**Robotic pool cleaner: product brief**

**Who and why**
- For owners of private pools up to 12 × 6 m who now brush and vacuum by hand.
- A corded robot that crawls over floor and walls, brushes them, and filters the water it draws in.
- Sold under our consumer brand and made under contract: 30,000 a year.

**Cleaning**
- A 2-hour cycle covers the pool; travel at least 10 m/min.
- Depth up to 5 m.
- At least 14 m³/h through the filter. Dirt of 0.15 mm and larger stays in.
- Holds at least 3.5 litres of debris. The owner empties it without tools and without touching the dirt.

**Size and handling**
- Stores in a space 500 × 450 × 330 mm.
- At most 8.5 kg dry, without cable.
- Lifted out full of water: 270 N on the handle.
- Drawn to the pool's edge by its cable: 100 N.
- A full filter lifted out: 60 N.
- Any lid left open takes 25 N at its edge.

**Electrical and safety**
- 24 V, 120 W at work, IP68.
- Must use our existing poolside supply (24 V, 7.5 A, with the only switch) and its 18 m two-core floating cable, 7 mm outside.
- A 12 mm test finger must not reach the pump's impeller, even with the filter out.

**Environment and service**
- Chlorinated or salted water, full sun, knocks on tile and concrete.
- Worn running gear is changed with ordinary hand tools.

**Cost**
- Factory cost at most €170, for a shop price near €600.

**The maker**
- A plastics moulder that also assembles appliances.
- Tools open straight, with sliding side actions at most; no collapsing or unscrewing cores.
- Assembly is by hand with power screwdrivers. Nothing may wait for glue to cure.

---

**What the brief comes down to**

A 12 × 6 m floor is 72 m², and its walls at 1.5 m depth add 54 m². At 5 m depth the water presses with 0.05 MPa. The hardest mechanical case is the 270 N lift, because the handle lies far ahead of the centre of what it carries. At €170 the plastic parts must share tools.

**Decisions**

1. **Tracks, not four wheels.** A wheel touches at one line and loses drive at a step or a drain. A track grips along its whole run and meets the wall first: its lugs lead the nose by 5 mm and the raised lens by about 4 mm. The wheels stand 345 mm apart. The front one has a 62 mm radius, so that a ring gear fits inside; the rear one has 30.35 mm. The 100-tooth TPU loop is moulded 0.5% short and stretched on, which saves a tensioner.

2. **Two drive motors.** One motor with a cross shaft would save a motor, but could not steer on the tracks. Each 24 V gearmotor gives 0.9 N m at 130 rpm.
   - Through 12 and 52 teeth the wheel turns at 30 rpm, so the track runs 40 × 9.94 mm × 30 = 11.9 m/min.
   - Wheel torque is 0.9 × 52/12 = 3.9 N m before losses. The front brush needs an estimated 0.4 N m, or 0.4 × 52/14 = 1.5 N m at the wheel. The other 2.4 N m pulls 38 N, against an estimated 4 N of weight in water.
   - The tooth force is 0.9 N m / 12 mm = 75 N. On a tooth 14.5 mm wide of module 2 that is 75 / (14.5 × 2 × 0.29) = 9 MPa in acetal.
   - With its radial share the tooth force is 80 N. The pinion overhangs its HDPE bush, which takes 80 × 49/35 = 112 N: 112 / (14.6 × 11.7) = 0.7 MPa.

3. **Brushes driven by the tracks' gear.** In a turn the tracks run at different speeds, so each brush is tied to one side only. The front brush takes a 14-tooth pinion from the left ring gear. It turns at 111 rpm, with tips at twice the ground speed. The rear brush is pegged to the right rear wheel; the left one turns free of it.

4. **Upright pump ahead of a top-loading basket.** A pump above the basket would have to swing away with the lid, wires and seal included. Standing ahead of it, the pump stays put, and the basket lifts straight out. Water enters by a 146 × 30 mm slot in the floor, passes a flap into the basket, and leaves through four mesh panels. The narrow panels are pleated, which triples their mesh area. A hinged floor drops the dirt out.

5. **The hull is the suction chamber.** Ducts from four panels to the pump would cost more tools and basket room. The price is tight seams: 0.15 mm at the cover's front and rear, 0.45 mm at its sides, where its width scatters.

6. **One jet upward, two sideways.** Water leaving by the lid presses the robot to the wall. A sleeve turned by the impeller's swirl against a spring opens a side outlet at lower pump speeds, so no further motor is needed.

7. **One sealed motor unit.** All three motors and the board share a PP-GF30 case. At 5 m the water presses its lid down with 0.05 MPa × π × 72.8² mm² = 0.8 kN, so six snap clips need only hold it at the surface. Bearings 698 carry the drive shafts, and 8 × 19 × 7 pressure seals close them. The pump's seal sits in a bronze flange that leads motor heat to the water.

8. **Cost sets the sharing.** Tracks, wheels, bushes and side covers are the same on both sides, and one mat serves both brushes. Wheels and brushes run wet in plain acetal bearings. An accelerometer senses tilt; there is no gyroscope.

**Cable and wiring**

The existing 7 mm cable runs unbroken through a moulded-on anchor in the nose to a keyed plug on the motor unit. A slack loop lets the shell lift off while plugged in. The drive motors' leads also have slack, so that the case's lid can be lifted. Different board plugs keep pump, supply and drives apart. The only switch is the supply's.

**How the pieces are made**

At 30,000 a year nearly everything is injection moulded, with draft and straight slides.
- ASA for shell, cover, handle, lid, trims, grilles and side covers, which stand in the sun; ABS for the chassis.
- PC for window and lens; PP for basket, liner, manifold, impeller cover and bypass covers.
- PP-GF30 for case, necks and impeller. The necks' bearing seats are bored afterwards.
- Acetal for gears, wheels, hubs, mounts, plugs, clips, latch and diverter; HDPE for the drive bushes.
- TPU tracks; TPE mats and skirt; foam float in a closed mould.
- PP panel frames moulded over bought polyester mesh.
- Brush tubes sawn from PVC profile; flaps die-cut from EPDM; pump flange turned; diverter spring coiled; board etched and soldered.
- Bought: motors, bearings, seals, O-rings, M16 socket and plug, JST plugs, A4 screws and pins.

**Assembly and service**

1. Build both drives into their necks, and fit them to the case.
2. Build pump, socket and board onto the case lid. Plug in, close with O-ring and clips, fit the impeller.
3. Fit skirt, drain flaps and bypass covers to the chassis, and lower the unit into it. The drive bushes centre it; then come pinions, two leg screws and the float.
4. Fit both brushes.
5. Fit lens, window, anchor, trims and the welded handle to the shell. Plug in the cable and screw the shell down.
6. Fit grilles, rear wheels, tracks, hubs, front wheels and side covers.
7. Fit impeller cover, manifold, spring, diverter and intermediate cover.
8. Drop in the basket and pin on the lid.

Side covers pry off at a notch for a track change. No joint is glued.

**Check against the brief**

- *Size:* met, about 448 × 400 × 295 mm in a space of 500 × 450 × 330.
- *Mass:* met, 7.5 kg against 8.5.
- *Speed:* 11.9 m/min at rated motor speed. The cable's voltage drop may cost 16% before it misses; to be tested.
- *Coverage:* 0.256 m × 11.9 m/min × 120 min = 366 m², about three passes at 1.5 m depth. The pattern is to be tested.
- *Walls:* to be tested. At 16 m³/h through 3,385 mm² of vents the jet presses with 4.4 kg/s × 1.3 m/s = 5.8 N. Holding 4 N of weight then needs friction of 0.7. If wet TPU grips less, the float must grow, since narrower vents would cost flow.
- *Flow:* estimated 16 m³/h behind the cable, of which only about 14 pass the filter, so there is no margin until the hull's seams are closed; to be tested. The impeller takes 0.2 of the motor's 0.22 N m, a thin margin.
- *Dirt of 0.15 mm:* missed in part. The mesh, 0.1 and 0.05 mm, holds it, but an estimated tenth of the flow enters by the hull's seams unfiltered. Before release, every opening that lets such grains into the hull past the filter must be sealed or screened, above all the cover's 0.45 mm side seams, and a sample tested with 0.15 mm grains. The latch's slot may only be screened, since the hull's air leaves by it as the robot sinks. The model still lacks these seals and screens.
- *Debris:* met, 4.8 litres less 0.8 for chimney and panels, so about 4 against 3.5. *Emptying:* met, by handle and drop floor.
- *270 N lift:* each front shell screw takes about 270 × 372/265 / 2 = 190 N, or 1.6 MPa on its thread. Handle weld and shell are to be tested.
- *Cable, 100 N:* 0.5 MPa under the anchor's flange upward; the boss and other directions are to be tested.
- *Basket, 60 N:* 30 N / (3 × 2.2 mm) = 4.5 MPa at each pivot; the floor's latch is to be tested.
- *Open lid, 25 N:* about 12 MPa on its four heels, if they share the load evenly; hinge to be tested.
- *24 V, 120 W:* not shown. An estimated 3 + 2 × 0.8 = 4.6 A, or 110 W, is close to the limit; the currents must be measured at work. Current limits add up to the supply's 7.5 A.
- *IP68 at 5 m:* the seals are rated at 1 bar; the case is to be tested.
- *Test finger:* met at the deck's grid, which opens 4.8 mm, 6.7 at its edges, and at the outlets' honeycomb, 11.6 mm but 100 mm from the blades. Not shown under the impeller: the finger's tapered tip enters between bars about 11 mm apart. Its reach to the blades must be worked out, and the bars set closer if it touches.
- *Sun and pool water:* materials chosen for them, save the diverter's spring: 301 stainless can pit in salted water and must become 316. Ageing to be tested.
- *Knocks on tile and concrete:* the lugs lead the nose; to be tested.
- *Service:* met with screwdriver and blade.
- *Cost:* not costed; it must be priced against €170 before tools are ordered. Shared tools, plain bearings and clips serve it.

One point stays open: the rear brush turns at only 60 rpm, so its tips barely outrun the ground and it scrubs little. If the front brush can't clean enough alone, the rear one must be geared up.

design.py (build123d, millimetres) builds the pieces and their assembly, and ends with product, the parts list, where each made piece names the folder of its shop programs. Its other words: bodies: what moves as one, the first standing still; joins: how the copies of a body hold; joints: a tree, each at 0 in the pose drawn; after: joints that move first; holds_by: the pair that keeps a setting, or hand, or load; stops: copies that meet at the end of a range; couples: gears, screws, belts and cables; rolls: how it runs on the floor; springs: their two ends; cables: drawn only; order: each copy with the way it comes from, and how far; show: about six seconds of the product at work; comes_out: pulls right out; along: threaded on before the wire is fixed; limbs: a latch, tab or flap that bends as part of its piece; yearly: how many are made in a year; spec: the ratings, loads, sizes and flows of such a product; drives: what moves each axis. Part 1 of 4:

FILE: design.py
"""Corded robotic pool cleaner on two tracks, with two brushes, a pump and a lift-out filter basket.

x runs across, y to the rear from the front wheels' axis, z up from the floor.
"""

import math
from bisect import bisect
from functools import cache

from build123d import *


SIDES = (-1, 1)
DRAFT = 0.6
SHUT_OFF = 3  # the draft where steel shuts on steel
WALL = 3
THIN = 2.5
SEAM = 0.3  # between covers
CLOSE_SEAM = 0.15  # where the pump would draw water past the filter
WIDE_SEAM = 0.45  # at both sides of a wide cover, whose width scatters
PLAY = 0.3  # on the diameter, in wet plain bearings
BARB = 0.6
SNAP_GAP = 0.15  # behind a barb, so that it always drops in
FAR = 500

# Thread-forming screws, ISO 7049 in A4 stainless
SCREW_D, PILOT_D, CLEAR_D, BOSS_D, HEAD_ROOM = 3.9, 3.1, 4.4, 8.4, 9
SMALL_D, SMALL_PILOT, SMALL_BOSS = 2.9, 2.3, 6.2
FILLED_PILOT, SMALL_FILLED_PILOT = 3.35, 2.5  # in glass-filled bosses

# Shell: z, nose y, inner crease, outer crease, a point of the cheek, y where the flat side begins
# The nose stays 5 behind the tracks' lugs, so that they meet a wall first and climb it
HULL = [
    (84, -62.5, (52, -62.2), (62, -62), (137, -44), 26),
    (105, -61.8, (61, -59.8), (73, -58.6), (137, -38), 24),
    (125, -60.8, (70, -57.2), (87, -54.5), (138, -33), 22),
    (148, -59.3, (79, -54), (102, -48.5), (139, -26), 22),
    (174, -56.7, (90, -49.6), (119, -38), (141, -15), 30),
    (197, -52.5, (101, -44), (128, -29), (140, -3.5), 42),
    (220, -46, (104, -40.5), (125, -28), (136, 2), 50),
    (255, -36, (99, -33), (117, -21), (129, 10), 58),
    (300, -24, (91, -22), (107, -11), (120, 18), 66),
]
SKIRT_Z, SIDE_X, SIDE_LEAN = 140, 159, 10
TAIL_Y, TAIL_LEAN, TAIL_CORNER = 332, 8, 52
CHIN = [(-66, 86.2), (-60, 89.4), (-54, 93), (-47, 97.2), (-36, 105.5), (-22, 117.4), (-5, 131.3), (8, 138), (19, SKIRT_Z)]
# Roof: y, height at the middle, height at the lid's edge; and how the section falls between them
ROOF = [(-90, 256, 246), (-20, 273, 255), (35, 283, 258), (90, 290.5, 260), (160, 295, 261), (220, 292.5, 260), (270, 281, 254), (305, 266, 245), (345, 243, 228)]
ROOF_FALL = [(0, 0), (40, 0.02), (77, 0.1), (106, 0.35), (121, 0.67), (130, 1), (140, 1.45), (154, 2.3), (172, 3.7)]
SHOULDER = 2.9  # the shell's top lies this far under the lid's face
# Handle recess: z, y at the middle, y at the side
COWL = [(178, -64, -55), (197, -53.5, -44), (212, -42, -30), (226, -28, -4), (238, -13, 25), (249, 4, 56), (258, 22, 86), (266, 46, 118)]
COWL_X, RECESS_X = 115, 103
DECK_FRONT, DECK_SLOPE = (-46, 211), 27  # the seat of the handle's feet
RISER_Y, RISER_BOW, RISER_Z, RISER_LEAN = 29, 10, 235, 4
RISER_RIBS, RISER_RIB = [89.5, 94, 100, 104.5, 109, 113.5, 118], (2.2, 3)
HINGE_Y, HINGE_Z, HINGE_X, HINGE_R, LID_OPEN = 324.5, 243, 68, 6, 100
BAY = [(0, 41, 600), (123, 48, 14), (123, 304, 18), (HINGE_X + SEAM, 304, 5), (HINGE_X + SEAM, 345, 0), (0, 345, 0)]  # under the lid
BAY_Z = 240
WELL, WELL_LEDGE, WELL_NOTCHES = (239, 144, 10), (226, 133.4, 6), [(0, -66, 16, 6), (-103, 66, 12, 10), (103, 66, 12, 10)]  # for the basket
GUARD_R, GUARD_FRONT, GUARD_SLOT, GUARD_PITCH, GUARD_PAD = 39.5, 61, 4.8, 6.4, 16  # the grid over the pump
COVER_X, COVER_Z, COVER_BACK, COVER_FOOT = 97, 203, 148, (94.5, 7)
COVER_SCREW, COVER_EAR, COVER_TOE, GATE_NOTCH = (108, 132), (27, 20), (30, 6), (14, 0.9)
BOSS_AT, BOSS_OUT, BOSS_BORE, BOSS_Z, BOSS_TILT = (72, -35), 26, 20, (190, 224), 11  # cable boss
BOSS_NECK, BOSS_SLOT, CABLE_D = (17.6, 3), 7.5, 7  # the shoulder in its foot, and the slot by which the cable is laid in
BRACE, BRACE_RIB = [(18, -60), (56, -28), (140, -28), (140, -60)], 1.8  # the plan of the boss's brace, inside the nose
COLLAR_AT, COLLAR_D, POCKET_TOP = (72, -24), 35, (8, 256)
WINDOW = [(0, 144.6, 900), (82, 143.4, 9), (61.5, 102, 13), (0, 100.4, 700)]
WINDOW_WALL, WINDOW_PROUD, WINDOW_LAP = 2, 0.3, 2.5
WINDOW_FLAT = 76.1  # on its upper corners, so that the gate's mark clears the rebate
NOSE_Y, WINDOW_RIB = (-90, -40), (138.7, 1.7)  # z and thickness of the rib that shuts the gap to the chassis' rim
WINDOW_TABS = [(-43, 1), (0, 1), (43, 1), (-35, -1), (35, -1)]  # x, and top or bottom edge
TAB_PAD = 9
TAB_W, TAB_T, TAB_SLIT, TAB_BARB = 17, 1.3, (14, 0.7), 4
LENS = [(0, 120.2, 150), (20.3, 119, 1.5), (25, 101, 1), (0, 100.6, 700)]
LENS_FIELD, LENS_RELIEF, LENS_BEVEL = [(0, 118.5, 150), (18.7, 117.5, 5.5), (23.4, 101.4, 1.5), (0, 101, 700)], 1.3, 30  # raised inside a flat border
LENS_EYE = [(0, 114.8), (11.4, 114.8, 4), (14.3, 103, 4), (0, 103)]
LENS_PUPIL, LENS_STEM, LENS_DOT = (16, 6.5, 3, (0, 108.5)), (8.8, 100.9), (1.4, (18.8, 117.5))  # the stem's notch: width, z of its floor
LENS_TOE = (8, 0.45)  # width, barb
# The V-shaped scoop in each cheek: its point, the two ends of its valley, and a further point of each of its facets
SCOOP_POINT, SCOOP_VALLEY = (146.5, -19, 141), ((148.5, -2, 153), (135.5, 2, 200))
SCOOP_BACK, SCOOP_BROW, WING_TIP = (144, 4.5, 191), ((129, -28.5, 191), (134.5, 0, 222)), (167, 6, 155)
WING = [(140, 101), (149, 116), (155.5, 130.5), (162, 140.3), (171, 145), (168, 155), (155, 160), (140, 160.5)]
WING_PLAN = [(140.5, -26), (174, 13.5), (174, 19.7), (140.5, 19.7)]
SHELL_SCREWS, SHELL_PILOT_L = [(153, 67), (153, 231)], 14.5  # inboard of the tracks

# Handle: arches (x, z) of its top and its underside at stations y, and its plan
HANDLE_TOP = [
    (-70, [(0, 267), (45, 266), (74, 261), (93, 245), (107, 224), (116, 203), (123, 180)]),
    (-38, [(0, 278.5), (45, 277.7), (76, 272), (96, 256.5), (112, 236), (123, 216), (134, 190)]),
    (-5, [(0, 285), (45, 284.3), (77, 279), (98, 265), (117, 248), (132, 231), (146, 208)]),
    (36, [(0, 289), (45, 288.3), (77, 282.5), (97, 270), (113, 256.5), (125, 245), (142, 222)]),
]
HANDLE_UNDER = [
    (-70, [(0, 257.5), (42, 257.3), (70, 255), (88, 246), (99, 231), (103.5, 213), (105, 190)]),
    (36, [(0, 270), (42, 269.7), (70, 267), (88, 258), (99, 245), (103.5, 229), (105, 205)]),
]
HANDLE_FRONT = [(0, -60), (50, -57.5), (80, -51), (104, -41.5), (126, -29.5), (146, -16)]
HANDLE_REAR = [(0, -23), (45, -21), (72, -13), (93, 3), (112, 19), (146, 29)]
HANDLE_Z, HANDLE_DRAFT, HANDLE_EDGE = 214, 1.5, 2
HANDLE_SCREWS = [(115, -17), (115, 4)]
HANDLE_DIMPLE = (10, -38)
HANDLE_VENT, HANDLE_DRAIN = 4, (104, -33, 12, 4, 6.5)  # it floods and drains by slots in its feet: x, y, length, width, height

# Side trims and outlets, on the shell's flat side: y, height up the side, depth out from it
TRIM = [(20, 2, 0.6), (20, 24, 5), (70, 31, 40), (132, 31, 16), (132, 99, 6), (262, 92, 22), (266, 2, 0.6)]
TRIM_BULGE = [
    (10, (12.5, 24), (21, 2), (17, 4.5)),
    (60, (12, 25), (23, 8), (30, 5)),
    (110, (11, 26), (30, 17), (55, 10)),
    (160, (10, 27), (35, 20.5), (70, 11.5)),
    (220, (10.5, 26), (33, 19), (62, 10)),
    (280, (12, 22), (24, 11), (40, 6)),
]
TRIM_TOP, TRIM_LIP = (110, 4), 2.5
TRIM_SCREWS = [(115, 17), (165, 50), (222, 22)]
OUTLET_Z, OUTLET = 210, (56, 40, 9)  # the sleeve's width, height and corner
GRILLE_RIM, GRILLE_CREST = (66, 60, 13, (0, -2)), (6, -6, 130)  # the rim's outline; how far it stands out, at what height, and the radius of its crown
GRILLE_CELL, GRILLE_WEB, GRILLE_DEPTH, GRILLE_CATCH = 13.2, 1.6, (9, 2.5), WALL + SNAP_GAP
OUTLET_LIP = (0.4, 4.4)  # the shell's lip under and behind the outlet: its inside and its outside, from the trim's edge
LIP_FACE, LIP_TOP = ((154, 30, 167), (162.5, 130, 174), (162, 130, 194)), ((162, 130, 194), (150, 130, 206), (150, 100, 206))

# Lid
LID = [(0, 23, 700), (130, 33, 16), (130, 304, 28), (0, 309, 700)]
LID_DIMPLES, LID_DIMPLE, LID_AIR_HOLE = (-25.5, -8.5, 8.5, 25.5), (5, 70), 2.5
VENT_Y, VENT_SLOTS, VENT_PITCH, VENT_SLOT = 258, 9, 6.4, (50, 3.8)
LID_LUGS, LUG_T, RIB_Z, HEEL_Z = [(50, 287), (66, 215)], 4, 244, (232, 228)  # x of each lug, y where its rib begins
HINGE_FINS = [LID_LUGS[0][0] - LUG_T - 0.4, LID_LUGS[1][0] + LUG_T + 0.4]
LID_PIN, PIN_HEAD, E_CLIP = (4, 32), (6, 1), (3.2, 7, 0.6)  # the clip: groove, outside, thickness
PIN_X, PIN_GROOVE = HINGE_FINS[1] + LUG_T / 2 + 0.1, 29.4
DUCT_X, DUCT_Y, LINER_EDGE = 60, (58, 292), (121.5, 297)
LINER_SCREWS, LINER_WELL_Z = [(80, 172), (80, 262)], 262
LATCH_Y, LATCH_W, LATCH_T, LATCH_SPRING, LATCH_Z, LATCH_BITE = 45.5, 30, 2.2, 1.4, 274, 2
LATCH_SLOT, LATCH_CATCH, LATCH_SCREW, LATCH_SWING = (42.3, 48), BAY_Z - WALL - 2 * SNAP_GAP, (21, 50.5), 4.6
LATCH_TAB_W, LATCH_TAB, NOTCH_Z = 60, [(25, 266.5), (41.5, 263), (LATCH_Y + 1, 260.5)], 261.5  # the tab's underside

# Tracks and wheels. Pieces that lie across the robot have their Z along x, and z = 0 at the robot's middle.
TRACK_X, BAND, TRACK_RIM, LUG, LUG_H = (162, 200), 2.6, (2.5, 1.2), (6.5, 3), 5.5
FRONT_R, FRONT_TEETH, REAR_TEETH, TRACK_TEETH = 62, 40, 20, 100
TOOTH_H, TRACK_TOOTH, WHEEL_TOOTH, TRACK_TOOTH_X = 3.5, (4.4, 2.8), (4.4, 3.8), (164, 190)
REAR_R = (FRONT_R + BAND / 2) * REAR_TEETH / FRONT_TEETH - BAND / 2  # the band bends about its middle, where track and wheels share a pitch of 9.94
WHEEL_Z, REAR_Z = FRONT_R + LUG_H, REAR_R + LUG_H
WHEELBASE = 345
SLOPE = math.degrees(math.atan((FRONT_R - REAR_R) / WHEELBASE))
CENTRES = math.hypot(WHEELBASE, FRONT_R - REAR_R)
TRACK_SHORT = 1.2  # at each end: stretched on by 0.5%, the track pulls with 12 N
LOOP_ENDS = [(TRACK_SHORT, FRONT_R - TRACK_SHORT * (FRONT_R - REAR_R) / CENTRES), (CENTRES - TRACK_SHORT, REAR_R + TRACK_SHORT * (FRONT_R - REAR_R) / CENTRES)]
FLANGE_X, WEB_X, REAR_FLANGE_X, REAR_WEB_X = (190.3, 192.3), (178, 180.5), (161.5, 163.7), (187.3, 190)
HUB_DISC_R, HUB_DISH, HUB_FLAT = REAR_R - 1.4, (15, 0.8), REAR_R - 2.8  # the flat keeps the gate's mark from the track
GUIDE_AT, GUIDE = (75, 55), (3, 10, 1.4)  # along and beside the line of centres
SPOKE_W, SPOKE_R = 28, (22, 48)
STUB_D, STUB_END, SLEEVE_D, INSERT_D = 24, 186, 29, 42
MODULE, SHIFT, BACKLASH, RING_TEETH, DRIVE_TEETH, BRUSH_TEETH = 2, 0.3, 0.3, 52, 12, 14
GEAR_X, RING_TIP, HUB_D, WELL_D = (162, 176.5), 50.9, 14.6, 9.4
DRIVE_ANGLE, DRIVE_CENTRES = 30, MODULE * (RING_TEETH - DRIVE_TEETH) / 2
DRIVE_Y = DRIVE_CENTRES * math.cos(math.radians(DRIVE_ANGLE))
DRIVE_Z = WHEEL_Z + DRIVE_CENTRES * math.sin(math.radians(DRIVE_ANGLE))
BUSH_D, BUSH_X, BUSH_WEB, BUSH_FLANGE, BUSH_KEY = 30, 124, 149.5, (34, 1), (3, 1.2)
SIDE_COVER_X, SIDE_COVER_GAP, SIDE_COVER_BORDER, PRY_NOTCH = (193, 196.5, 199.5), 1, 8, (12, 3)
CATCHES, CATCH_X, CATCH_BORE, CATCH_RAMP = [(92, 24), (247, 13)], 170, (7.2, 3), 0.35  # along and beside the line of centres

# Brushes
BRUSH_R, BRUSH_L, FIN_ROWS, FINS = 36, 256, 16, 19
FIN, SLIT, MAT_R, FIN_PITCH = (2.4, 1.2), (1, 1.5), 22.5, BRUSH_L / FINS
MAT_TABS = [((12, 78.5), (1.5, 5.5)), ((90, 118.5), (7.5, 8.5))]  # the ends of a tab's head, and of its neck in fin pitches
MAT_SEAM, SEAM_Y = (0.8, 1.6), (-6.5, 2, 6.9)  # its width along and round the brush; the tabs' roots, shoulders and ends
BRUSH_BITE = 0.5  # each fin of the front brush is bent so far as it wipes the floor
BRUSH_Z = BRUSH_R - BRUSH_BITE
BRUSH_CENTRES = MODULE * (RING_TEETH - BRUSH_TEETH) / 2
BRUSH_Y = -math.sqrt(BRUSH_CENTRES**2 - (WHEEL_Z - BRUSH_Z) ** 2)
CORE_D, CORE_WALL, CORE_KEY, CORE_GROOVE, MAT_BORE = 40, 2, (4, 1.5), (2, 1.2), 39.4
PLUG_R, PLUG_X = 22, 138.6
PLUG_COLLAR, FLOOD_D, FLOOD_R, FLOOD_ANGLES = (21, 1.2), 4.6, 12.8, (-28, 28, 152, 208)
SPIGOT_L, JOURNAL_D, JOURNAL_END, HEX, HEX_X, HEX_FLOOR = 15, 18, 149.5, 10, 140, 152.5
MOUNT = [(-55.3, 75.5, 0.6), (-55.3, 58, 40), (-41, 26, 25), (-18, 13, 20), (8, 20, 12), (12, 52, 20), (-8, 72, 12), (-21, 75.5, 12)]
MOUNT_X, MOUNT_HEAD, MOUNT_WALL = (139, 152.2), (129.3, 60), 2.2
MOUNT_SCREW, MOUNT_SEAT = (140.7, -49), 71.8
REAR_FLANGE, REAR_SCREW_CIRCLE, PEG_CIRCLE, PEG_D = 47, 39, 38, 5

# Chassis
FLOOR_Z, PARTING_Z, TUB_X, TUB_INSIDE = 14, 91, 155.5, (151.9, 153.2)
TUB_FRONT = [(0, -55.5, 490), (89.5, -52, 132), (136.5, -31.6, 60), (151.9, -3.5, 63), (165, 55, 0)]  # its rim follows the inside of the nose
TUB_TAIL, TUB_REAR = (303, 328), [(165, -58, 0), (135, -8, 30), (0, 0, 900)]
TUB_RIB, TUB_RIB_PITCH, TUB_RIB_Z = (2.4, 1.5), 7.4, 68
FAN_Z, FAN_DEPTH = 98, 750  # the front ribs end at this height, and fan out from a point so far below it
ARCH_R, DISC_R, DISC_X = 39.5, 58, 160.5
CROTCH_Y = -4  # the gap between the tub and a wheel's wall ends blunt here, so that the core has no feather edge
EAR, EAR_ROUND = (124.5, -55.5), (5, 6)  # its inner front corner; the radius of its upper edges and of its lower one
ARM_R, ARM_ROOT, ARM_RIBS, ARM_RIB, ARM_RIM = 24, (256, 66), (286, 308), 2.6, 2.8
ARM_BACK, ARM_HUB = [(124, 286), (150.7, 332)], 29.5  # its back slants in from the brush's journal to the tub's rear wall
SPRUE_AT, SPRUE_D = (0, 140), 7
FLOOR_RIBS, FLOOR_RIB, FLOOR_RIB_Z = (81, 140, 246), (284, 2.2), 29
INLET, INLET_Y, INLET_Z = (146, 30, 4), 205, 31
BASKET_FLOAT, SLEEVE_Z = 1.5, 24  # the basket hangs so far above its seats, and its sleeve reaches down round the inlet's rim
SKIRT, SKIRT_Z0, SKIRT_STUDS, STUD_D = (196, 70, 6), 6, [(88, -21), (30, -21), (88, 27), (30, 27)], 5
DRAIN, DRAIN_Y, DRAIN_Z, DRAIN_PITCH = (17, 24, 2), 172, 32, 21
FLAP, FLAP_Z, FLAP_PINS, FLAP_T, FLAP_R, FLAP_HOLE = (68, 42), 37, (22, 16), 1.5, 3, 3
BYPASS, BYPASS_X, BYPASS_SCREW = (78, 47), 163.5, 46

# Motor unit
CASE_Y, CASE_R, CASE_Z, RIM_R, LEDGE_Z, CASE_SEAL = 66, 76, (47, 135), 79, 127.5, 3
LID_RIB, LID_RIBS_X, LID_RIBS_Y = (2.2, 7), (13, 39), [(19, CASE_R), (38, CASE_R), (57, 39), (82, CASE_R), (106, CASE_R)]  # y, half length
FOOT, LEG, LEG_Z, FOOT_GAP = (40, 50), (40, 112), 26, 0.6  # the unit hangs in the drive bushes and is screwed down at its rear legs
PORT_D, PORT_X, NECK_D, NECK_SEAL, NECK_SCREW = 57, 86, 48, 2.5, 31.5
GLAND_LEAD, NECK_LEAD, PUMP_LEAD = 20, 1.6, 1.3  # the angle and the lengths of the O-rings' lead-ins
GEARBOX_X, GEARBOX, DRIVE_MOTOR, GEARBOX_CIRCLE, SPIGOT = 115, (42, 36), (37, 55), 35, (22, 2)
SHAFT_D, SHAFT_FLAT, SHAFT_END, SOCKET_L = 8, 3, 148, 13
SEAL_D, SEAL_W, BEARING_W, NOSE_D = 19, 7, 6, 25  # lip seal 8 x 19 x 7 and bearing 698
BEARING_SEAT = 18.98  # 19 N7
BEARING_X = GEARBOX_X + SPIGOT[1] + 0.2
SEAL_X = BEARING_X + BEARING_W + 2.3
PUMP_Y, PUMP_MOTOR, PUMP_Z, PUMP_CIRCLE = 94, (52, 88), 146, 44
PUMP_FLANGE, PUMP_BOSS, PUMP_STEP, PUMP_BORE, PUMP_SEAL, PUMP_HOLE = 4, (28, 14), 31, 10, 2, 3.4
PUMP_TERMINALS = [(x, -PUMP_MOTOR[0] / 2 - 4, 12 - PUMP_MOTOR[1]) for x in (-5, 5)]
TOWER_R, TOWER_Z = 30, PUMP_Z + PUMP_FLANGE + WALL
IMPELLER_R, IMPELLER_HUB, IMPELLER_Z, BLADE_Z, BLADES = 37, 26, (163, 176), 171, 4
BLADE = [(9, 7, 3.8, 3.2), (38, 16, 2.6, 2.2)]  # radius, half chord, half rise, thickness: 17 m3/h at 2800 rpm for 0.2 N m
BLADE_BELLY, BLADE_TAIL = (0.4, 0.64), 0.8  # the foil's pole, in half chords ahead of its middle and in thicknesses beside it; its trailing edge
BLADE_LAND = 1.15  # in half chords: the mould's parting face runs on past nose and tail
SHROUD_R, SHROUD_Z, BELL_R, STRUT_Z, STRUTS = 38, (160, 190), 45, 184.5, 3
GUARD_BARS, GUARD_Z = 20, 147
SHROUD_POSTS, SHROUD_HOOK = [(51, PUMP_Y - 12), (51, PUMP_Y + 12)], 56
DRUM_R, MANIFOLD_X, MANIFOLD_DUCT = 43, 96.9, [(36, 20.5), (98, 31)]  # a duct's half widths
DIVERTER_R, DIVERTER_Z, DIVERTER_WINDOW, DIVERTER_TURN, VANES = 40.1, (193, 205, 236.3), 60, 120, 12
CUP_Z, POST_D, POST_Z, TUBE_D, TUBE_Z, STOP_LUG = STRUT_Z + 2, 8, 228, 13, BAY_Z - WALL - 0.3, 20
SPRING_WIRE, SPRING_D, SPRING_COILS, SPRING_PITCH, SPRING_LEG, SPRING_PRELOAD = 1, 16, 9.5, 1.3, 11.5, 100
CLIP_ANGLES, CLIP_W, CLIP_BARB, BEAD_R = range(0, 360, 60), 16, 1.2, 72
SOCKET_AT, SOCKET_D, SOCKET_FLAT, SOCKET_FLANGE, SOCKET_NUT, SOCKET_GASKET, PLUG_Z = (55, 61), 16, 7.2, 22, 19, 1.5, 160
SOCKET_Z = CASE_Z[1] + WALL + 0.8 * SOCKET_GASKET
SOCKET_PINS, PLUG_TAIL, ANCHOR_Z = [(x, 0, -20) for x in (-3, 3)], 22, (182, 212)
BOARD, BOARD_AT, BOARD_Z, BOARD_HOLES = (88, 48, 1.6), (0, 38), 126, [(39, 19), (39, -19)]
BOARD_CORNER, BOARD_HOLE = 3, 3.2
# JST VH and XH plugs, a kind for each use so that none fits in another's place: poles, pitch, hole, and the body's width, depth and height
VH_3, VH_2, XH_2 = (3, 3.96, 1.7, (12, 8.5, 16)), (2, 3.96, 1.7, (8, 8.5, 16)), (2, 2.5, 1, (7.4, 5.8, 10))
BOARD_PLUGS = [(28.5, 17, VH_3), (14, 17, XH_2), (-2, 17, VH_2), (-28, 17, XH_2)]  # supply, right drive, pump, left drive
FLOAT, FLOAT_Y, FLOAT_Z, FLOAT_POST, FLOAT_SEAT, FLOAT_LEG = (204, 54, 12), 10, (143, 166, 212), (28, 20), 165, 32

# Filter basket
BASKET_Y, BASKET_TOP, BASKET_COLLAR, BASKET_Z, BASKET_WALL, BASKET_DRAFT = 224, (218, 126, 7), (234, 142, 8), (33.2, 226), 2.2, 1
PANEL_Z, PANEL_H, PANEL_W, PANEL_LAP, PANEL_BAR = 138, 160, (184, 92), 4, 3
MESH_T, PLEATS, PLEAT_Z = 0.3, 20, (-9, -3)
FLOOR_HINGE, FLOOR_OPEN, FLOOR_CATCH, FLOOR_BARB, FLOOR_BARB_W, FLOOR_SWING, FLOOR_KEY = (289, 39), 90, 51, 1.6, 11.2, 7, (13, 8, 55)
BASKET_LIFT, FLAP_OPEN = 360, 50
CHIMNEY_Z, INLET_FLAP, INLET_PEGS, PEG_HEAD = 70, (152, 44), [(60, -18), (20, -18)], (1.8, 5.4)
INLET_FLAP_T = 2.5  # 60 Shore A: it bridges its slot under the water that stands on it as the robot is lifted out
BAIL_Z, BAIL, BAIL_REACH, BAIL_UP, PIVOT, PIVOT_HEAD = 233, (4.4, 9.6), 64, 90, (3, 8), (5.2, 1.8)


def tan(angle):
    return math.tan(math.radians(angle))


def polar(radius, angle, centre=(0, 0)):
    return centre[0] + radius * math.cos(math.radians(angle)), centre[1] + radius * math.sin(math.radians(angle))


def both(points):
    """Points of the right side, and their mirror images."""
    return [(side * p[0], *p[1:]) for side in SIDES for p in points]


def on_circle(diameter, count=4, start=45):
    return [polar(diameter / 2, start + 360 * k / count) for k in range(count)]


def whole(half):
    """An outline from its right half, which begins and ends on the middle."""
    return half + [(-p[0], *p[1:]) for p in half[-2:0:-1]]


def box(x0, x1, y0, y1, z0, z1):
    return Solid.make_box(abs(x1 - x0), abs(y1 - y0), abs(z1 - z0), Plane((min(x0, x1), min(y0, y1), min(z0, z1))))


def above(z):
    return box(-FAR, FAR, -FAR, FAR, z, FAR)


def below(z):
    return box(-FAR, FAR, -FAR, FAR, -FAR, z)


def corners(width, depth, radius=0, at=(0, 0)):
    return [(at[0] + i * width / 2, at[1] + j * depth / 2, radius) for i, j in ((-1, -1), (1, -1), (1, 1), (-1, 1))]


def outline(points, inset=0, z=0):
    """The closed wire through corners (x, y, radius), moved inward by inset."""
    spots = [Vector(p[0], p[1], z) for p in points]
    sense = math.copysign(1, sum(a.cross(b).Z for a, b in zip(spots, spots[1:] + spots[:1])))
    ends = []
    for k, spot in enumerate(spots):
        come, go = (spot - spots[k - 1]).normalized(), (spots[(k + 1) % len(spots)] - spot).normalized()
        turn = math.atan2(come.cross(go).Z, come.dot(go)) * sense
        inward = Vector(0, 0, sense).cross(come + go).normalized()
        spot += inward * (inset / math.cos(turn / 2))
        radius = points[k][2] if len(points[k]) > 2 else 0
        radius = radius and max(radius - inset * math.copysign(1, turn), 0.3)
        reach = radius * abs(math.tan(turn / 2))
        middle = spot + inward * math.copysign(radius * (1 / math.cos(turn / 2) - 1), turn)
        ends.append((spot - come * reach, middle, spot + go * reach) if radius else (spot,))
    edges = []
    for end, following in zip(ends, ends[1:] + ends[:1]):
        edges += [Edge.make_three_point_arc(*end)] if len(end) > 1 else []
        edges.append(Edge.make_line(end[-1], following[0]))
    return Wire(edges)


def drafted(points, z0, z1, draft=DRAFT, inset=0):
    """An outline at z0, extruded to z1 and narrowing on the way."""
    if not draft:
        return Solid.extrude(Face(outline(points, inset, z0)), (0, 0, z1 - z0))
    return Solid.make_loft([outline(points, inset, z0), outline(points, inset + abs(z1 - z0) * tan(draft), z1)], True)


def post(diameter, z0, z1, at=(0, 0), draft=DRAFT):
    """A boss, pin or bore that has its diameter at z0 and narrows toward z1."""
    plane, height = Plane((*at, z0), z_dir=(0, 0, z1 - z0)), abs(z1 - z0)
    if not draft:
        return Solid.make_cylinder(diameter / 2, height, plane)
    return Solid.make_cone(diameter / 2, diameter / 2 - height * tan(draft), height, plane)


def hole(diameter, z0, z1, at=(0, 0)):
    return post(diameter, z0, z1, at, 0)


def pilot(z0, z1, at=(0, 0), diameter=PILOT_D):
    """The hole for a thread-forming screw, with a lead-in at z0."""
    way, r = math.copysign(1, z1 - z0), diameter / 2
    taper = abs(z1 - z0) / 2 * tan(DRAFT)
    return Pos(*at) * turned([(0, z0), (r + 0.6, z0), (r + taper, z0 + way * 0.6), (r - taper, z1), (0, z1)])


def turned(points):
    """A section (radius, z) revolved about Z."""
    return Solid.revolve(Plane.XZ * Face(outline(points)), 360, Axis.Z)


def across(points, x0, x1):
    """A side profile (y, z) extruded from x0 to x1."""
    return Plane.YZ * drafted(points, x0, x1, 0)


def along(points, y0, y1, draft=0, inset=0):
    """A front profile (x, z) extruded from y0 to y1."""
    return Plane.XZ * drafted(points, -y0, -y1, draft, inset)


def facing(side, x=0, y=0, z=0, angle=0):
    """The place of something whose Z points outward on that side; its X is turned up from the rear by angle."""
    return Plane((side * x, y, z), x_dir=(0, *polar(1, angle)), z_dir=(side, 0, 0)).location


def upright(side, x=0, y=0, z=0):
    """The same with its Y upward."""
    return facing(side, x, y, z, 90 - 90 * side)


def hook(length, width, thick, barb=BARB, ramp=0):
    """A snap arm that rises along Z behind y = 0; its barb stands out toward +Y at that length. With ramp it can be pulled out again."""
    tip, crest = length + 3 * barb + 1 + ramp, length + ramp
    narrow = width - 2 * tip * tan(DRAFT)
    arm = Solid.make_loft([outline(corners(width, thick, at=(0, -thick / 2))), outline(corners(narrow, 0.8 * thick, at=(0, -0.4 * thick)), z=tip)], True)
    profile = [(-0.3, length - 0.3 * ramp / barb), (barb, crest), (barb, crest + 0.5), (0, tip - 0.2), (-0.3, tip - 0.2)]
    return arm + across(profile, 0.1 - narrow / 2, narrow / 2 - 0.1)


def barb_blade(length, width, depth):
    """The room under a hook's barb, on the frame of the hook; the mould's core reaches up through it, and tapers where it shuts on the cavity."""
    grow = length * tan(SHUT_OFF + 0.5)
    return Solid.make_loft([outline(corners(width + 2 * more, depth + more, at=(0, (depth + more) / 2)), z=z) for more, z in ((grow, 0), (0, length))], True)


def pane_tab(length):
    """A pane's snap tab, on the frame of a hook. It is too short to bend, so a slit makes a springy bridge of its end."""
    barb = across([(-0.5, length), (BARB, length), (BARB, length + 0.5), (-0.5, length + 2.6)], -TAB_BARB / 2, TAB_BARB / 2)
    return drafted(corners(TAB_W, TAB_T, at=(0, -TAB_T / 2)), -0.5, length + 2.8) + barb


def barb_room(length, reach=6):
    """That slit, and the flat under the barb, along which the mould's slide draws out."""
    width, high = TAB_SLIT
    return box(-width / 2, width / 2, -TAB_T - 0.3, reach, length - high, length) + box(-TAB_BARB / 2, TAB_BARB / 2, -0.1, reach, 0.5, length)


def faired(rows, count=16):
    """Rows at even steps of their first number, on natural cubic splines through the given rows."""
    stations = [row[0] for row in rows]
    steps = [b - a for a, b in zip(stations, stations[1:])]

    def fair(column):
        if isinstance(column[0], (tuple, list)):
            return list(zip(*map(fair, zip(*column))))
        rates, bends = [(b - a) / h for a, b, h in zip(column, column[1:], steps)], [0] * len(rows)
        for k in [*range(1, len(steps))] * 30:
            bends[k] = (3 * (rates[k] - rates[k - 1]) - (steps[k - 1] * bends[k - 1] + steps[k] * bends[k + 1]) / 2) / (steps[k - 1] + steps[k])
        values = []
        for i in range(count):
            station = stations[0] + sum(steps) * i / (count - 1)
            k = min(bisect(stations, station), len(steps)) - 1
            t = (station - stations[k]) / steps[k]
            values.append(column[k] + t * steps[k] * rates[k] - t * (1 - t) * steps[k] ** 2 * ((2 - t) * bends[k] + (1 + t) * bends[k + 1]) / 6)
        return values

    return fair(rows)


def vault(rows, inset=0, foot=150):
    """A smooth solid along Y under arches that are given by their right halves, made thinner by inset."""
    grid = [[Vector(side * x, y, z) for side, part in ((-1, arch[:0:-1]), (1, arch)) for x, z in part] for y, arch in faired(rows, 2 * len(rows) - 1)]
    steps = [0]
    for a, b in zip(grid[0], grid[0][1:]):
        steps.append(steps[-1] + (b - a).length)
    sections = []
    for k, row in enumerate(grid):
        curve, points = Edge.make_spline(row, parameters=steps), []
        for i, point in enumerate(row):
            normal = Vector(0, -1, 0).cross(curve.tangent_at(point))
            rise = grid[min(k + 1, len(grid) - 1)][i] - grid[max(k - 1, 0)][i]
            points.append(point - normal * (inset * math.hypot(1, normal.dot(rise) / rise.Y)))
        left, right = (Vector(p.X, p.Y, foot) for p in (points[0], points[-1]))
        sections.append(Wire([Edge.make_spline(points, parameters=steps), *Wire.make_polygon([points[-1], right, left, points[0]], close=False).edges()]))
    return Solid.make_loft(sections)


def bowed(y_middle, y_side, half, z, y_end):
    """A level section with a bowed front, closed square at y_end."""
    right, left = (half, y_side, z), (-half, y_side, z)
    rest = Wire.make_polygon([right, (half, y_end, z), (-half, y_end, z), left], close=False)
    return Wire([Edge.make_three_point_arc(left, (0, y_middle, z), right), *rest.edges()])


def first_hit(solid, start, way):
    """Where a line from start first meets the solid."""
    return min((point for point, _ in solid.find_intersection_points(Axis(start, way))), key=lambda p: (p - Vector(start)).dot(Vector(way)))


def side_x(z):
    return SIDE_X - (z - SKIRT_Z) * tan(SIDE_LEAN)


def side_plane(side):
    """The flat side of the shell: Y runs up it, Z points out."""
    out, up = polar(1, SIDE_LEAN)
    return Plane((side * SIDE_X, 0, SKIRT_Z), x_dir=(0, side, 0), z_dir=(side * out, 0, up)).location


@cache
def walls(inset=0):
    """The body's sides, with the creased nose."""
    sections = []
    for z, nose, inner, outer, cheek, flat in faired(HULL):
        x, tail = side_x(z), TAIL_Y - (z - SKIRT_Z) * tan(TAIL_LEAN)
        half = [(0, nose), inner, outer, cheek, (x, flat), (x, tail - TAIL_CORNER), (x - 11, tail - 17), (x - 48, tail - 4), (0, tail)]
        ways = [(1, 0), *((b[0] - a[0], b[1] - a[1]) for a, b in zip(half, half[2:5])), (0, 1), (0, 1), (-1, 1), (-8, 1), (-1, 0)]
        right = [Vector(*p, z) + Vector(-way[1], way[0]).normalized() * inset for p, way in zip(half, ways)]
        left = [Vector(-p.X, p.Y, z) for p in right]
        edges = [Edge.make_three_point_arc(left[1], right[0], right[1])]
        for p in (right, left):
            start = (p[3] - p[2]).normalized() + (p[2] - p[1]).normalized() * 0.8
            ways = [start.normalized() * (2 * (p[3] - p[2]).length), Vector(0, 2 * (p[4] - p[3]).length)]
            edges += [Edge.make_line(p[1], p[2]), Edge.make_spline(p[2:5], ways, parameters=[0, 0.5, 1], scale=False), Edge.make_line(p[4], p[5])]
        edges.append(Edge.make_spline(right[5:] + left[7:4:-1], [(0, 1, 0), (0, -1, 0)], parameters=[0, 38, 78, 176, 274, 314, 352], scale=False))
        sections.append(Wire(edges))
    return Solid.make_loft(sections)


@cache
def roof(inset=0):
    return vault([(y, [(x, top - (top - edge) * fall) for x, fall in ROOF_FALL]) for y, top, edge in ROOF], inset, 60)


def deck_z(y):
    return DECK_FRONT[1] + (y - DECK_FRONT[0]) * tan(DECK_SLOPE)


def under_deck(inset=0):
    drop = inset * math.hypot(1, tan(DECK_SLOPE))
    return across([(-130, 0), (130, 0), (130, deck_z(130) - drop), (-130, deck_z(-130) - drop)], -200, 200)


def riser_y(x, z):
    return RISER_Y + RISER_BOW * (x / SIDE_X) ** 2 + (z - RISER_Z) * tan(RISER_LEAN)


def recess(inset=0):
    """What is taken from the top of the nose: the handle's recess and the seats of its feet."""
    sections, rows = [], faired(COWL)
    for k, (z, middle, side) in enumerate(rows):
        a, b = rows[max(k - 1, 0)], rows[min(k + 1, len(rows) - 1)]
        shift = Vector(b[0] - a[0], a[1] - b[1]).normalized() * inset
        sections.append(bowed(middle + shift.X, side + shift.X, COWL_X, z + shift.Y, 140))
    front = Solid.make_loft([bowed(riser_y(0, z) + inset, riser_y(SIDE_X, z) + inset, SIDE_X, z, -110) for z in (184, 310)], True)
    slot = along([(-RECESS_X - inset + 1, 170), (RECESS_X + inset - 1, 170), (RECESS_X + inset + 2, 320), (-RECESS_X - inset - 2, 320)], -120, 120)
    return front - (under_deck(inset) - slot) - Solid.make_loft(sections)


def cable_pocket(inset=0):
    floor, radius = BOSS_Z[1] - inset, COLLAR_D / 2 + 0.3 + inset
    return Solid.make_loft([Wire.make_circle(radius + k, Plane((COLLAR_AT[0], y, z))) for k, y, z in ((0, COLLAR_AT[1], floor), (1.5, *POCKET_TOP))], True)


def over_facet(points, side, inset=0):
    """All that lies outside the flat facet through three points of the right side."""
    a, b, c = (Vector(side * x, y, z) for x, y, z in points)
    normal = (b - a).cross(c - a).normalized()
    return Plane(a, z_dir=normal * math.copysign(1, side * normal.X)).offset(-inset) * box(-130, 130, -130, 130, 0, 90)


def over_ramp(side, inset=0):
    """The scoop's lowest facet, which runs on as the top of the wing."""
    return over_facet((SCOOP_POINT, SCOOP_VALLEY[0], WING_TIP), side, inset)


def scoop(side, inset=0):
    """What is taken from a cheek: the room outside the scoop's floor, back, brow and ramp."""
    facets = [(*SCOOP_VALLEY, SCOOP_POINT), (*SCOOP_VALLEY, SCOOP_BACK), (SCOOP_VALLEY[1], *SCOOP_BROW)]
    floor, back, brow = (over_facet(points, side, inset) for points in facets)
    return floor & back & brow & over_ramp(side, inset)


@cache
def hull(inset=0):
    """The white body as one solid, before shell and cover are cut from it."""
    with BuildPart() as body:
        add(walls(inset) & roof(SHOULDER + inset))
        add([recess(inset), *(scoop(side, inset) for side in SIDES)], mode=Mode.SUBTRACT)
        add(drafted(whole(BAY), BAY_Z - inset, 310, -SHUT_OFF, -inset), mode=Mode.SUBTRACT)
        add(post(COLLAR_D - 2 * inset, BOSS_Z[1] - inset, COVER_Z + 1, COLLAR_AT, -SHUT_OFF))
        add(cable_pocket(inset), mode=Mode.SUBTRACT)
    return body.part


@cache
def under_chin(lift=0):
    """All that lies under the shell's lower edge."""
    edge = [(0, y, z + lift) for y, z in CHIN]
    rest = Wire.make_polygon([edge[-1], (0, FAR, SKIRT_Z + lift), (0, FAR, 0), (0, -FAR, 0), (0, -FAR, edge[0][2]), edge[0]], close=False)
    return Pos(-FAR, 0, 0) * Solid.extrude(Face(Wire([Edge.make_spline(edge), *rest.edges()])), (2 * FAR, 0, 0))


def riser_ribs(places):
    width, depth = RISER_RIB
    ribs = []
    for x in places:
        feet = [outline(corners(width + w, 2 * depth, at=(x, riser_y(x, z))), z=z) for w, z in ((0.5, 238), (-0.5, 282))]
        ribs.append(Solid.make_loft(feet, True))
    return (Compound(ribs) & roof(SHOULDER + 0.2)).solids()


def cover_room(gap=0, wider=0):
    half = [(COVER_FOOT[0] + wider, COVER_Z, COVER_FOOT[1]), (COVER_X + wider, COVER_Z + 25), (COVER_X + wider, 320)]
    return along(half + [(-p[0], *p[1:]) for p in half[::-1]], -120, COVER_BACK + gap, 0, -gap)


def cover_opening():
    """The cover's room in the shell, with a notch for the mark of its gate; a tongue stays ahead of the cable boss."""
    x, y = BOSS_AT
    notch = drafted(corners(GATE_NOTCH[0], 2 * GATE_NOTCH[1], at=(0, COVER_BACK)), BAY_Z - WALL - 1, BAY_Z + 1, -DRAFT)
    return cover_room(CLOSE_SEAM, WIDE_SEAM - CLOSE_SEAM) + notch - box(x - BOSS_OUT / 2 + SEAM, x + BOSS_OUT / 2 - SEAM, -FAR, y, 0, FAR)


def nose_y(x, z, inset=0):
    return first_hit(walls(inset), (x, -200, z), (0, 1, 0)).Y


def window_edge(x, way):
    """The height of the window's opening at x, at its top (1) or bottom (-1) edge."""
    return first_hit(along(whole(WINDOW), -1, 1, 0, WINDOW_LAP), (x, 0, way * FAR), (0, 0, -way)).Z


def window_openings():
    """The opening behind the window, and the eye behind the lens with the notch for its stem."""
    width, floor = LENS_STEM
    eye = along(whole(LENS_EYE), *NOSE_Y) + box(-width / 2, width / 2, *NOSE_Y, floor, LENS_EYE[-1][1] + 1)
    return [along(whole(WINDOW), *NOSE_Y, 0, WINDOW_LAP) - along(whole(LENS), -FAR, 0, 0, -1.5), eye]


def wing(side, inset=0):
    """The white flare ahead of a side trim, whose ridge runs down to the scoop's point; with inset, the hollow under it."""
    profile = [(WING[0][0], 100), (WING[4][0] + 1, 100), *WING[4:]] if inset else WING
    flare = along([(side * x, z) for x, z in profile], -30, 30, 0, inset * 0.8) & drafted([(side * x, y) for x, y in WING_PLAN], 95, 175, DRAFT, inset * 0.8)
    return flare - over_ramp(side, inset)


def basket_well(more=0):
    """The well in the deck, on whose ledge the basket hangs by its collar; with more, its outside."""
    return drafted(corners(*WELL, (0, BASKET_Y)), BASKET_Z[1] - more, BAY_Z + (-1 if more else 1), -DRAFT, -more)


def basket_opening():
    """The opening in that ledge, notched for the key and the hinge of the basket's floor."""
    low, top = BASKET_Z[1] - WALL, BASKET_Z[1]
    notches = [drafted(corners(width, depth, 1, (x, BASKET_Y + y)), low, top, 0) for x, y, width, depth in WELL_NOTCHES]
    return drafted(corners(*WELL_LEDGE, (0, BASKET_Y)), low, top, 0) + notches


def wing_wall(side):
    """The upright wall that parts the hollow under a wing from the inside of the body."""
    level, lean = Face.make_rect(2 * FAR, 2 * FAR, Plane.XY.offset(SKIRT_Z - 1)), 30 * tan(DRAFT)
    outer, inner = (Solid.extrude((walls(inset) & level).face(), (way * side * lean, -way * lean, 30)) for inset, way in ((0.4, 1), (WALL + 0.3, -1)))
    return (outer & wing(side, THIN / 2)) - inner


def outlet_opening(side, reach=170):
    return facing(side, y=PUMP_Y, z=OUTLET_Z) * drafted(corners(*OUTLET), 132, reach, 0, -0.2)

def outlet_lip(side):
    """The white lip along a trim's edge, which rises toward the rear under the outlet."""
    (inner, outer), (front, low, _) = OUTLET_LIP, TRIM[1]
    band = drafted(TRIM, -1, 14, SIDE_LEAN + 1, -outer) - drafted(TRIM, -1, 14, -DRAFT, -inner)
    lip = side_plane(1) * (band & box(front, TRIM[3][0], low, FAR, -FAR, FAR)) - [over_facet(points, 1) for points in (LIP_FACE, LIP_TOP)]
    return lip if side > 0 else lip.mirror(Plane.YZ)


def hinge_fin(x):
    top = (HINGE_Y + HINGE_R, HINGE_Z + HINGE_R, HINGE_R - 0.5)
    fin = across([(305, SKIRT_Z + 1), (top[0] + 1.2, SKIRT_Z + 1), top, (305, top[1])], -FAR, FAR)
    on_deck = drafted(corners(2 * HINGE_X, 2 * HINGE_R + 10, at=(0, HINGE_Y)), BAY_Z - 1, top[1] + 1, SHUT_OFF)
    return (fin & drafted(corners(LUG_T, 80, at=(x, HINGE_Y)), top[1] + 1, SKIRT_Z, -DRAFT)) - (walls(WALL / 2) - on_deck)


def over_boss():
    """What lies above the cable boss's sloping top, about its axis."""
    return Pos(0, 0, BOSS_Z[1]) * Rot(BOSS_TILT, 0, 0) * box(-20, 20, -20, 20, 0, 20)


def boss_slot(gap=0):
    """The slot in the cable boss's back; with gap, the cover's tongue that shuts it."""
    x, y = BOSS_AT
    plan = corners(BOSS_SLOT - 2 * gap, BOSS_OUT / 2 + 2, at=(x, y + BOSS_OUT / 4 + 1))
    return drafted(plan, BOSS_Z[0] - 1, BOSS_Z[1] + 4, -SHUT_OFF)


def boss_bore():
    neck, length = BOSS_NECK
    return post(BOSS_BORE, BOSS_Z[1] + 4, BOSS_Z[0] + length, BOSS_AT) + hole(neck, BOSS_Z[0] - 1, BOSS_Z[0] + length, BOSS_AT)


def boss_brace():
    """A flange under the cover's edge, with a rib along its back. It ties the boss to the cheek, against a cable that pulls across its mouth."""
    low, top, wider = BOSS_Z[0], BOSS_Z[1], WIDE_SEAM - CLOSE_SEAM
    hollow = drafted(BRACE, low, top, DRAFT, BRACE_RIB) - cover_room(CLOSE_SEAM + THIN, wider)
    return (drafted(BRACE, low, top, -DRAFT) - hollow - cover_room(CLOSE_SEAM, wider)) & hull(WALL / 2)


def handle_seat_z(y):
    return deck_z(y) - WALL - 3


def make_shell():
    """The white body: nose, sides, tail and the ledge round the basket."""
    outer_ribs = [x for x, in both([(x,) for x in RISER_RIBS if x > COVER_X])]
    with BuildPart() as shell:
        add([hull(), *riser_ribs(outer_ribs), *map(wing, SIDES)])
        add([hull(WALL), under_chin(), *(wing(side, THIN) - wing_wall(side) for side in SIDES)], mode=Mode.SUBTRACT)
        add([basket_well(THIN), *map(outlet_lip, SIDES)])
        add([cover_opening(), basket_well(), basket_opening(), *map(outlet_opening, SIDES)], mode=Mode.SUBTRACT)
        # bosses for the chassis screws, which run up into the leaning wall, and the lid's hinge fins
        add([post(BOSS_D - 0.4, SKIRT_Z, OUTLET_Z - OUTLET[1] / 2 - 1, at, -DRAFT) & walls(0.5) for at in both(SHELL_SCREWS)])
        add([hinge_fin(side * x) for side in SIDES for x in HINGE_FINS])
        # cable boss
        add([post(BOSS_OUT, COVER_Z - SEAM, BOSS_Z[0], BOSS_AT), post(BOSS_OUT, COVER_Z - SEAM, BOSS_Z[1] + 4, BOSS_AT) - Pos(*BOSS_AT) * over_boss()])
        add(boss_brace())
        add([boss_bore(), boss_slot()], mode=Mode.SUBTRACT)
        # seats for the screws of handle and cover
        add([post(BOSS_D + 1, deck_z(y) + 3, handle_seat_z(y), (x, y), 1) & under_deck(1) for x, y in both(HANDLE_SCREWS)])
        add([post(BOSS_D, BAY_Z - 1, BAY_Z - 13, at) for at in both([COVER_SCREW])])
        holes = [post(CLEAR_D, handle_seat_z(y) - 1, deck_z(y) + 4, (x, y), -DRAFT) for x, y in both(HANDLE_SCREWS)]
        holes += [pilot(BAY_Z, BAY_Z - 14, at) for at in both([COVER_SCREW])]
        holes += [pilot(SKIRT_Z, SKIRT_Z + SHELL_PILOT_L, at) for at in both(SHELL_SCREWS)]
        holes += [hole_place * hole(CLEAR_D + 0.6, -6, 4) for hole_place in trim_holes()]
        holes += [facing(side, y=HINGE_Y, z=HINGE_Z) * hole(LID_PIN[0] + PLAY, HINGE_FINS[0] - LUG_T, PIN_X + 1) for side in SIDES]
        add(holes, mode=Mode.SUBTRACT)
        # the window's rebate and opening, with the lens's bezel left standing
        add(along(whole(WINDOW), *NOSE_Y, 0, -0.2) - walls(WINDOW_WALL - WINDOW_PROUD), mode=Mode.SUBTRACT)
        add(window_openings(), mode=Mode.SUBTRACT)
    return shell.part


def trim_holes():
    spots = [(side, (side_plane(1) * Pos(y, up, -WALL / 2)).position) for side in SIDES for y, up in TRIM_SCREWS]
    return [facing(side, *spot) for side, spot in spots]


def cable_notch():
    (x, y), half, low, top = BOSS_AT, BOSS_OUT / 2 + CLOSE_SEAM, COVER_Z - 1, BOSS_Z[1] + 2
    return hole(2 * half, low, top, BOSS_AT) + box(x - half, x + half, y - 20, y, low, top)


def latch_notch(more=0):
    """The finger notch in the cover's crest; with more, its wall."""
    half = LATCH_TAB_W / 2
    return along([(-half - 1, NOTCH_Z), (half + 1, NOTCH_Z), (half + 3, 300), (-half - 3, 300)], 20, LATCH_Y, 0, -more)


def latch_slot():
    """The latch's hook passes here, and the air leaves the body as it sinks."""
    return box(-LATCH_W / 2 - 1, LATCH_W / 2 + 1, *LATCH_SLOT, BAY_Z - WALL - 1, BAY_Z + 1)


def jet_opening():
    """The way of the jet through the cover and the lid's liner."""
    return hole(2 * GUARD_R, BAY_Z - 2 * WALL, BAY_Z + WALL, (0, PUMP_Y)) & box(-FAR, FAR, GUARD_FRONT, FAR, 0, FAR)


def cover_toe():
    """The toe under the cover's front edge; it lies behind the shell, and holds the cover down against the latch's pull."""
    half, low, top = COVER_TOE[0] / 2, COVER_Z - COVER_TOE[1], COVER_Z + COVER_TOE[1]
    foot, edge, root = (first_hit(hull(WALL), (half, -FAR, z), (0, 1, 0)).Y for z in (low, COVER_Z, top))
    profile = [(foot + 0.6, low), (edge + SNAP_GAP, COVER_Z), (edge - 1, COVER_Z), (root - 1, top), (root + 0.3, top), (edge + WALL, COVER_Z), (foot + WALL, low)]
    return across(profile, -half, half)


def make_cover():
    """The intermediate cover: the back of the handle's recess, and the deck over the pump with a grid that no finger passes."""
    with BuildPart() as cover:
        add([hull(), *riser_ribs([x for x, in both([(x,) for x in RISER_RIBS if x < COVER_X])])])
        add(cover_room(), mode=Mode.INTERSECT)
        add([hull(WALL) - latch_notch(THIN), cable_notch(), latch_notch(), latch_slot(), jet_opening()], mode=Mode.SUBTRACT)
        tongue = boss_slot(CLOSE_SEAM) - post(BOSS_BORE, BOSS_Z[1] + 4, BOSS_Z[0] - 1, BOSS_AT, -DRAFT) - Pos(*BOSS_AT) * over_boss()
        add([cover_toe(), tongue & post(BOSS_OUT + 2, BOSS_Z[1] + 4, BOSS_Z[0] + BOSS_NECK[1] + 2, BOSS_AT)])
        with BuildSketch(Plane.XY.offset(BAY_Z)):
            with Locations((0, PUMP_Y)):
                Circle(GUARD_PAD / 2)
                Rectangle(2 * GUARD_R + 2, THIN)
                with GridLocations(GUARD_PITCH, 0, 11, 1):
                    Rectangle(GUARD_PITCH - GUARD_SLOT, 2 * GUARD_R + 2)
        extrude(amount=-WALL)
        with BuildSketch(Plane.XY.offset(BAY_Z)):
            with Locations(*both([(COVER_SCREW[0] - 5, COVER_SCREW[1])])):
                RectangleRounded(*COVER_EAR, 5)
            with Locations(*both([COVER_SCREW])):
                Circle(CLEAR_D / 2, mode=Mode.SUBTRACT)
        extrude(amount=THIN)
    return cover.part


def window_tabs():
    """The place of each snap tab, and its length from there to the back of the shell."""
    tabs = []
    for x, way in WINDOW_TABS:
        z = min((window_edge(x + k * TAB_W / 2, way) for k in SIDES), key=lambda edge: edge * way) - way * 0.1
        root = nose_y(x, z, 0.9)
        back = max(nose_y(x + k * TAB_BARB / 2, z + way * 0.7, WALL) for k in SIDES)
        tabs.append((Plane((x, root, z), x_dir=(-way, 0, 0), z_dir=(0, 1, 0)).location, back - root + SNAP_GAP))
    return tabs


def pane(shape, inset=0):
    return (along(whole(shape), *NOSE_Y, 0, inset) & walls(-WINDOW_PROUD)) - walls(WINDOW_WALL - WINDOW_PROUD)


def make_window():
    with BuildPart() as window:
        add(pane(WINDOW) & box(-WINDOW_FLAT, WINDOW_FLAT, -FAR, FAR, 0, FAR))
        notch = [*LENS[:2], (LENS[2][0] + 1.7, LENS[2][1] - 5, 1), (0, LENS[3][1] - 5.4, LENS[3][2])]
        add(along(whole(notch), *NOSE_Y, 0, -0.2), mode=Mode.SUBTRACT)
        add([place * pane_tab(length) & walls(0.3) for place, length in window_tabs()])
        rib = along(whole(WINDOW), *NOSE_Y, 0, WINDOW_LAP + 0.2) & along(corners(FAR, WINDOW_RIB[1], at=(0, WINDOW_RIB[0])), HULL[0][1], NOSE_Y[1], 1)
        add((rib & walls(0.3)) - drafted(tub_plan(SKIRT_Z), SKIRT_Z, PARTING_Z, 0, tub_lean(SKIRT_Z) - SEAM))
        add([place * box(-TAB_PAD / 2, TAB_PAD / 2, -1, 2, -4, 0) & walls(-WINDOW_PROUD - 0.4) for place, _ in window_tabs()])
        add([place * barb_room(length) for place, length in window_tabs()], mode=Mode.SUBTRACT)
    return window.part


def lens_catches():
    """The place and the length of the toe behind the lens's stem, and of the snap tab over its eye."""
    catches = []
    for way, edge in zip(SIDES, (LENS_STEM[1], LENS_EYE[0][1])):
        z = edge - way * 0.1
        root = nose_y(0, z, 0.9)
        catches.append((Plane((0, root, z), x_dir=(-way, 0, 0), z_dir=(0, 1, 0)).location, nose_y(TAB_BARB / 2, z + way * 0.7, WALL) - root + SNAP_GAP))
    return catches


def toe_room(length, reach=6):
    """The flat under the toe's barb, along which the mould's slide draws out."""
    return box(-LENS_TOE[0] / 2, LENS_TOE[0] / 2, 0, reach, 0.6, length)


def lens_relief():
    """The raised field with the eye sunk into it, and in that the pupil on its stem."""
    face, (width, floor), pupil_z = nose_y(0, LENS_PUPIL[3][1]) - WINDOW_PROUD, LENS_STEM, LENS_PUPIL[3][1]
    raised = lambda points, bevel: along(points, face + 0.6, face - LENS_RELIEF - 0.6, bevel, -0.6 * tan(bevel))
    channel, stem = (corners(w, pupil_z - low, at=(0, (pupil_z + low) / 2)) for w, low in ((width, floor - 3), (width - 2.2, floor + 0.3)))
    field = raised(whole(LENS_FIELD), LENS_BEVEL) - [raised(whole(LENS_EYE), -LENS_BEVEL), raised(channel, -LENS_BEVEL / 2)]
    return (field + [raised(corners(*LENS_PUPIL), LENS_BEVEL), raised(stem, LENS_BEVEL / 2)]) & walls(-WINDOW_PROUD - LENS_RELIEF)


def make_lens():
    """It goes in before the window: the toe behind its stem rides over the notch's floor as the tab over its eye gives."""
    (toe, toe_length), (tab, tab_length) = lens_catches()
    with BuildPart() as lens:
        add([pane(LENS), lens_relief()])
        add([Plane.XZ * hole(LENS_DOT[0], 0, FAR, at) - walls(0.3) for at in both([LENS_DOT[1]])], mode=Mode.SUBTRACT)
        add([toe * hook(toe_length, LENS_TOE[0], TAB_T, LENS_TOE[1]), tab * pane_tab(tab_length)])
        add([toe * toe_room(toe_length), tab * barb_room(tab_length)], mode=Mode.SUBTRACT)
    return lens.part


def handle_plan(inset=0, draft=HANDLE_DRAFT):
    sections = []
    for z in (195, 295):
        edges, shift = [], inset - (z - HANDLE_Z) * tan(draft)
        for curve, way in ((HANDLE_FRONT, 1), (HANDLE_REAR, -1)):
            points = [Vector(side * x, y, z) for side, part in ((-1, curve[:0:-1]), (1, curve)) for x, y in part]
            line = Edge.make_spline(points)
            edges.append(Edge.make_spline([p + Vector(0, way * shift / line.tangent_at(p).X) for p in points]))
        sections.append(Wire([*edges, *(Edge.make_line(edges[0] @ end, edges[1] @ end) for end in (0, 1))]))
    return Solid.make_loft(sections, True)


def handle_bar(inset=0):
    """The handle as one solid, without its top; with inset, the trough in it."""
    return (handle_plan(inset) & vault(HANDLE_TOP, 0 if inset else WALL)) - vault(HANDLE_UNDER, -inset, 140) - under_deck(-inset)


def handle_drains():
    x, y, length, width, high = HANDLE_DRAIN
    return [drafted(corners(length, width, 1, at), deck_z(y) - 4, deck_z(y) + high, SHUT_OFF + 1) for at in both([(x, y)])]


def make_handle_grip():
    """The lower half of the handle, a trough that is screwed to the shell."""
    with BuildPart() as grip:
        add(handle_plan() - vault(HANDLE_UNDER, 0, 140))
        fillet([e for e in grip.edges() if e.length > 250 and e.bounding_box().size.Z > 40], HANDLE_EDGE * 1.5)
        add(vault(HANDLE_TOP, WALL), mode=Mode.INTERSECT)
        add([under_deck(), handle_bar(THIN), *handle_drains()], mode=Mode.SUBTRACT)
        add([(post(BOSS_D, deck_z(y) - 4, 270, (x, y)) & vault(HANDLE_TOP, WALL + 0.3)) - under_deck(-1) for x, y in both(HANDLE_SCREWS)])
        add([post(PILOT_D + 0.15, deck_z(y) - 4, 270, (x, y)) for x, y in both(HANDLE_SCREWS)], mode=Mode.SUBTRACT)
    return grip.part


def make_handle_cap():
    """The upper half of the handle, welded onto the trough. The air leaves by a hole in its dimple."""
    diameter, y = HANDLE_DIMPLE
    with BuildPart() as cap:
        add(handle_plan() & vault(HANDLE_TOP))
        fillet([e for e in cap.edges() if e.length > 250 and e.bounding_box().size.Z > 40], HANDLE_EDGE)
        add([vault(HANDLE_TOP, WALL, 140), under_deck(-SEAM)], mode=Mode.SUBTRACT)
        add([hole(diameter, 260, 300, (0, y)) - vault(HANDLE_TOP, 0.7), hole(HANDLE_VENT, 260, 300, (0, y))], mode=Mode.SUBTRACT)
    return cap.part


def trim_bulge(inset=0):
    sections = []
    for y, lip, first, second in faired(TRIM_BULGE, 11):
        curve = [Vector(y, up - 0.8 * inset, out - inset) for up, out in (lip, first, second, TRIM_TOP)]
        foot = Vector(y, -8, curve[0].Z - TRIM_LIP)
        rest = Wire.make_polygon([curve[-1], (y, curve[-1].Y, -10), (y, -8, -10), foot, curve[0]], close=False)
        sections.append(Wire([Edge.make_bezier(*curve), *rest.edges()]))
    return Solid.make_loft(sections)


def trim_room(inset):
    return trim_bulge(inset) & drafted([(y, up - 6 * (up < 5), r) for y, up, r in TRIM], -1, 35, SHUT_OFF, inset - 0.3)


@cache
def make_right_trim():
    """The dark side panel with its flare over the track."""
    with BuildPart() as trim:
        add(trim_bulge() & drafted(TRIM, 0, 35, 1.5))
        add(trim_room(THIN), mode=Mode.SUBTRACT)
        add([post(BOSS_D - 0.4, 0, 30, at, -DRAFT) & trim_bulge(1) for at in TRIM_SCREWS])
        add([pilot(0, 24, at) & trim_bulge(THIN - 0.3) for at in TRIM_SCREWS], mode=Mode.SUBTRACT)
    return trim.part


def make_left_trim():
    with BuildPart() as trim:
        add(make_right_trim())
        mirror(about=Plane.YZ, mode=Mode.REPLACE)
    return trim.part


def grille_face(depth=0):
    """The shell's side, in the grille's own frame, moved out by depth."""
    return Rot(-SIDE_LEAN, 0, 0) * Pos(0, 0, depth)
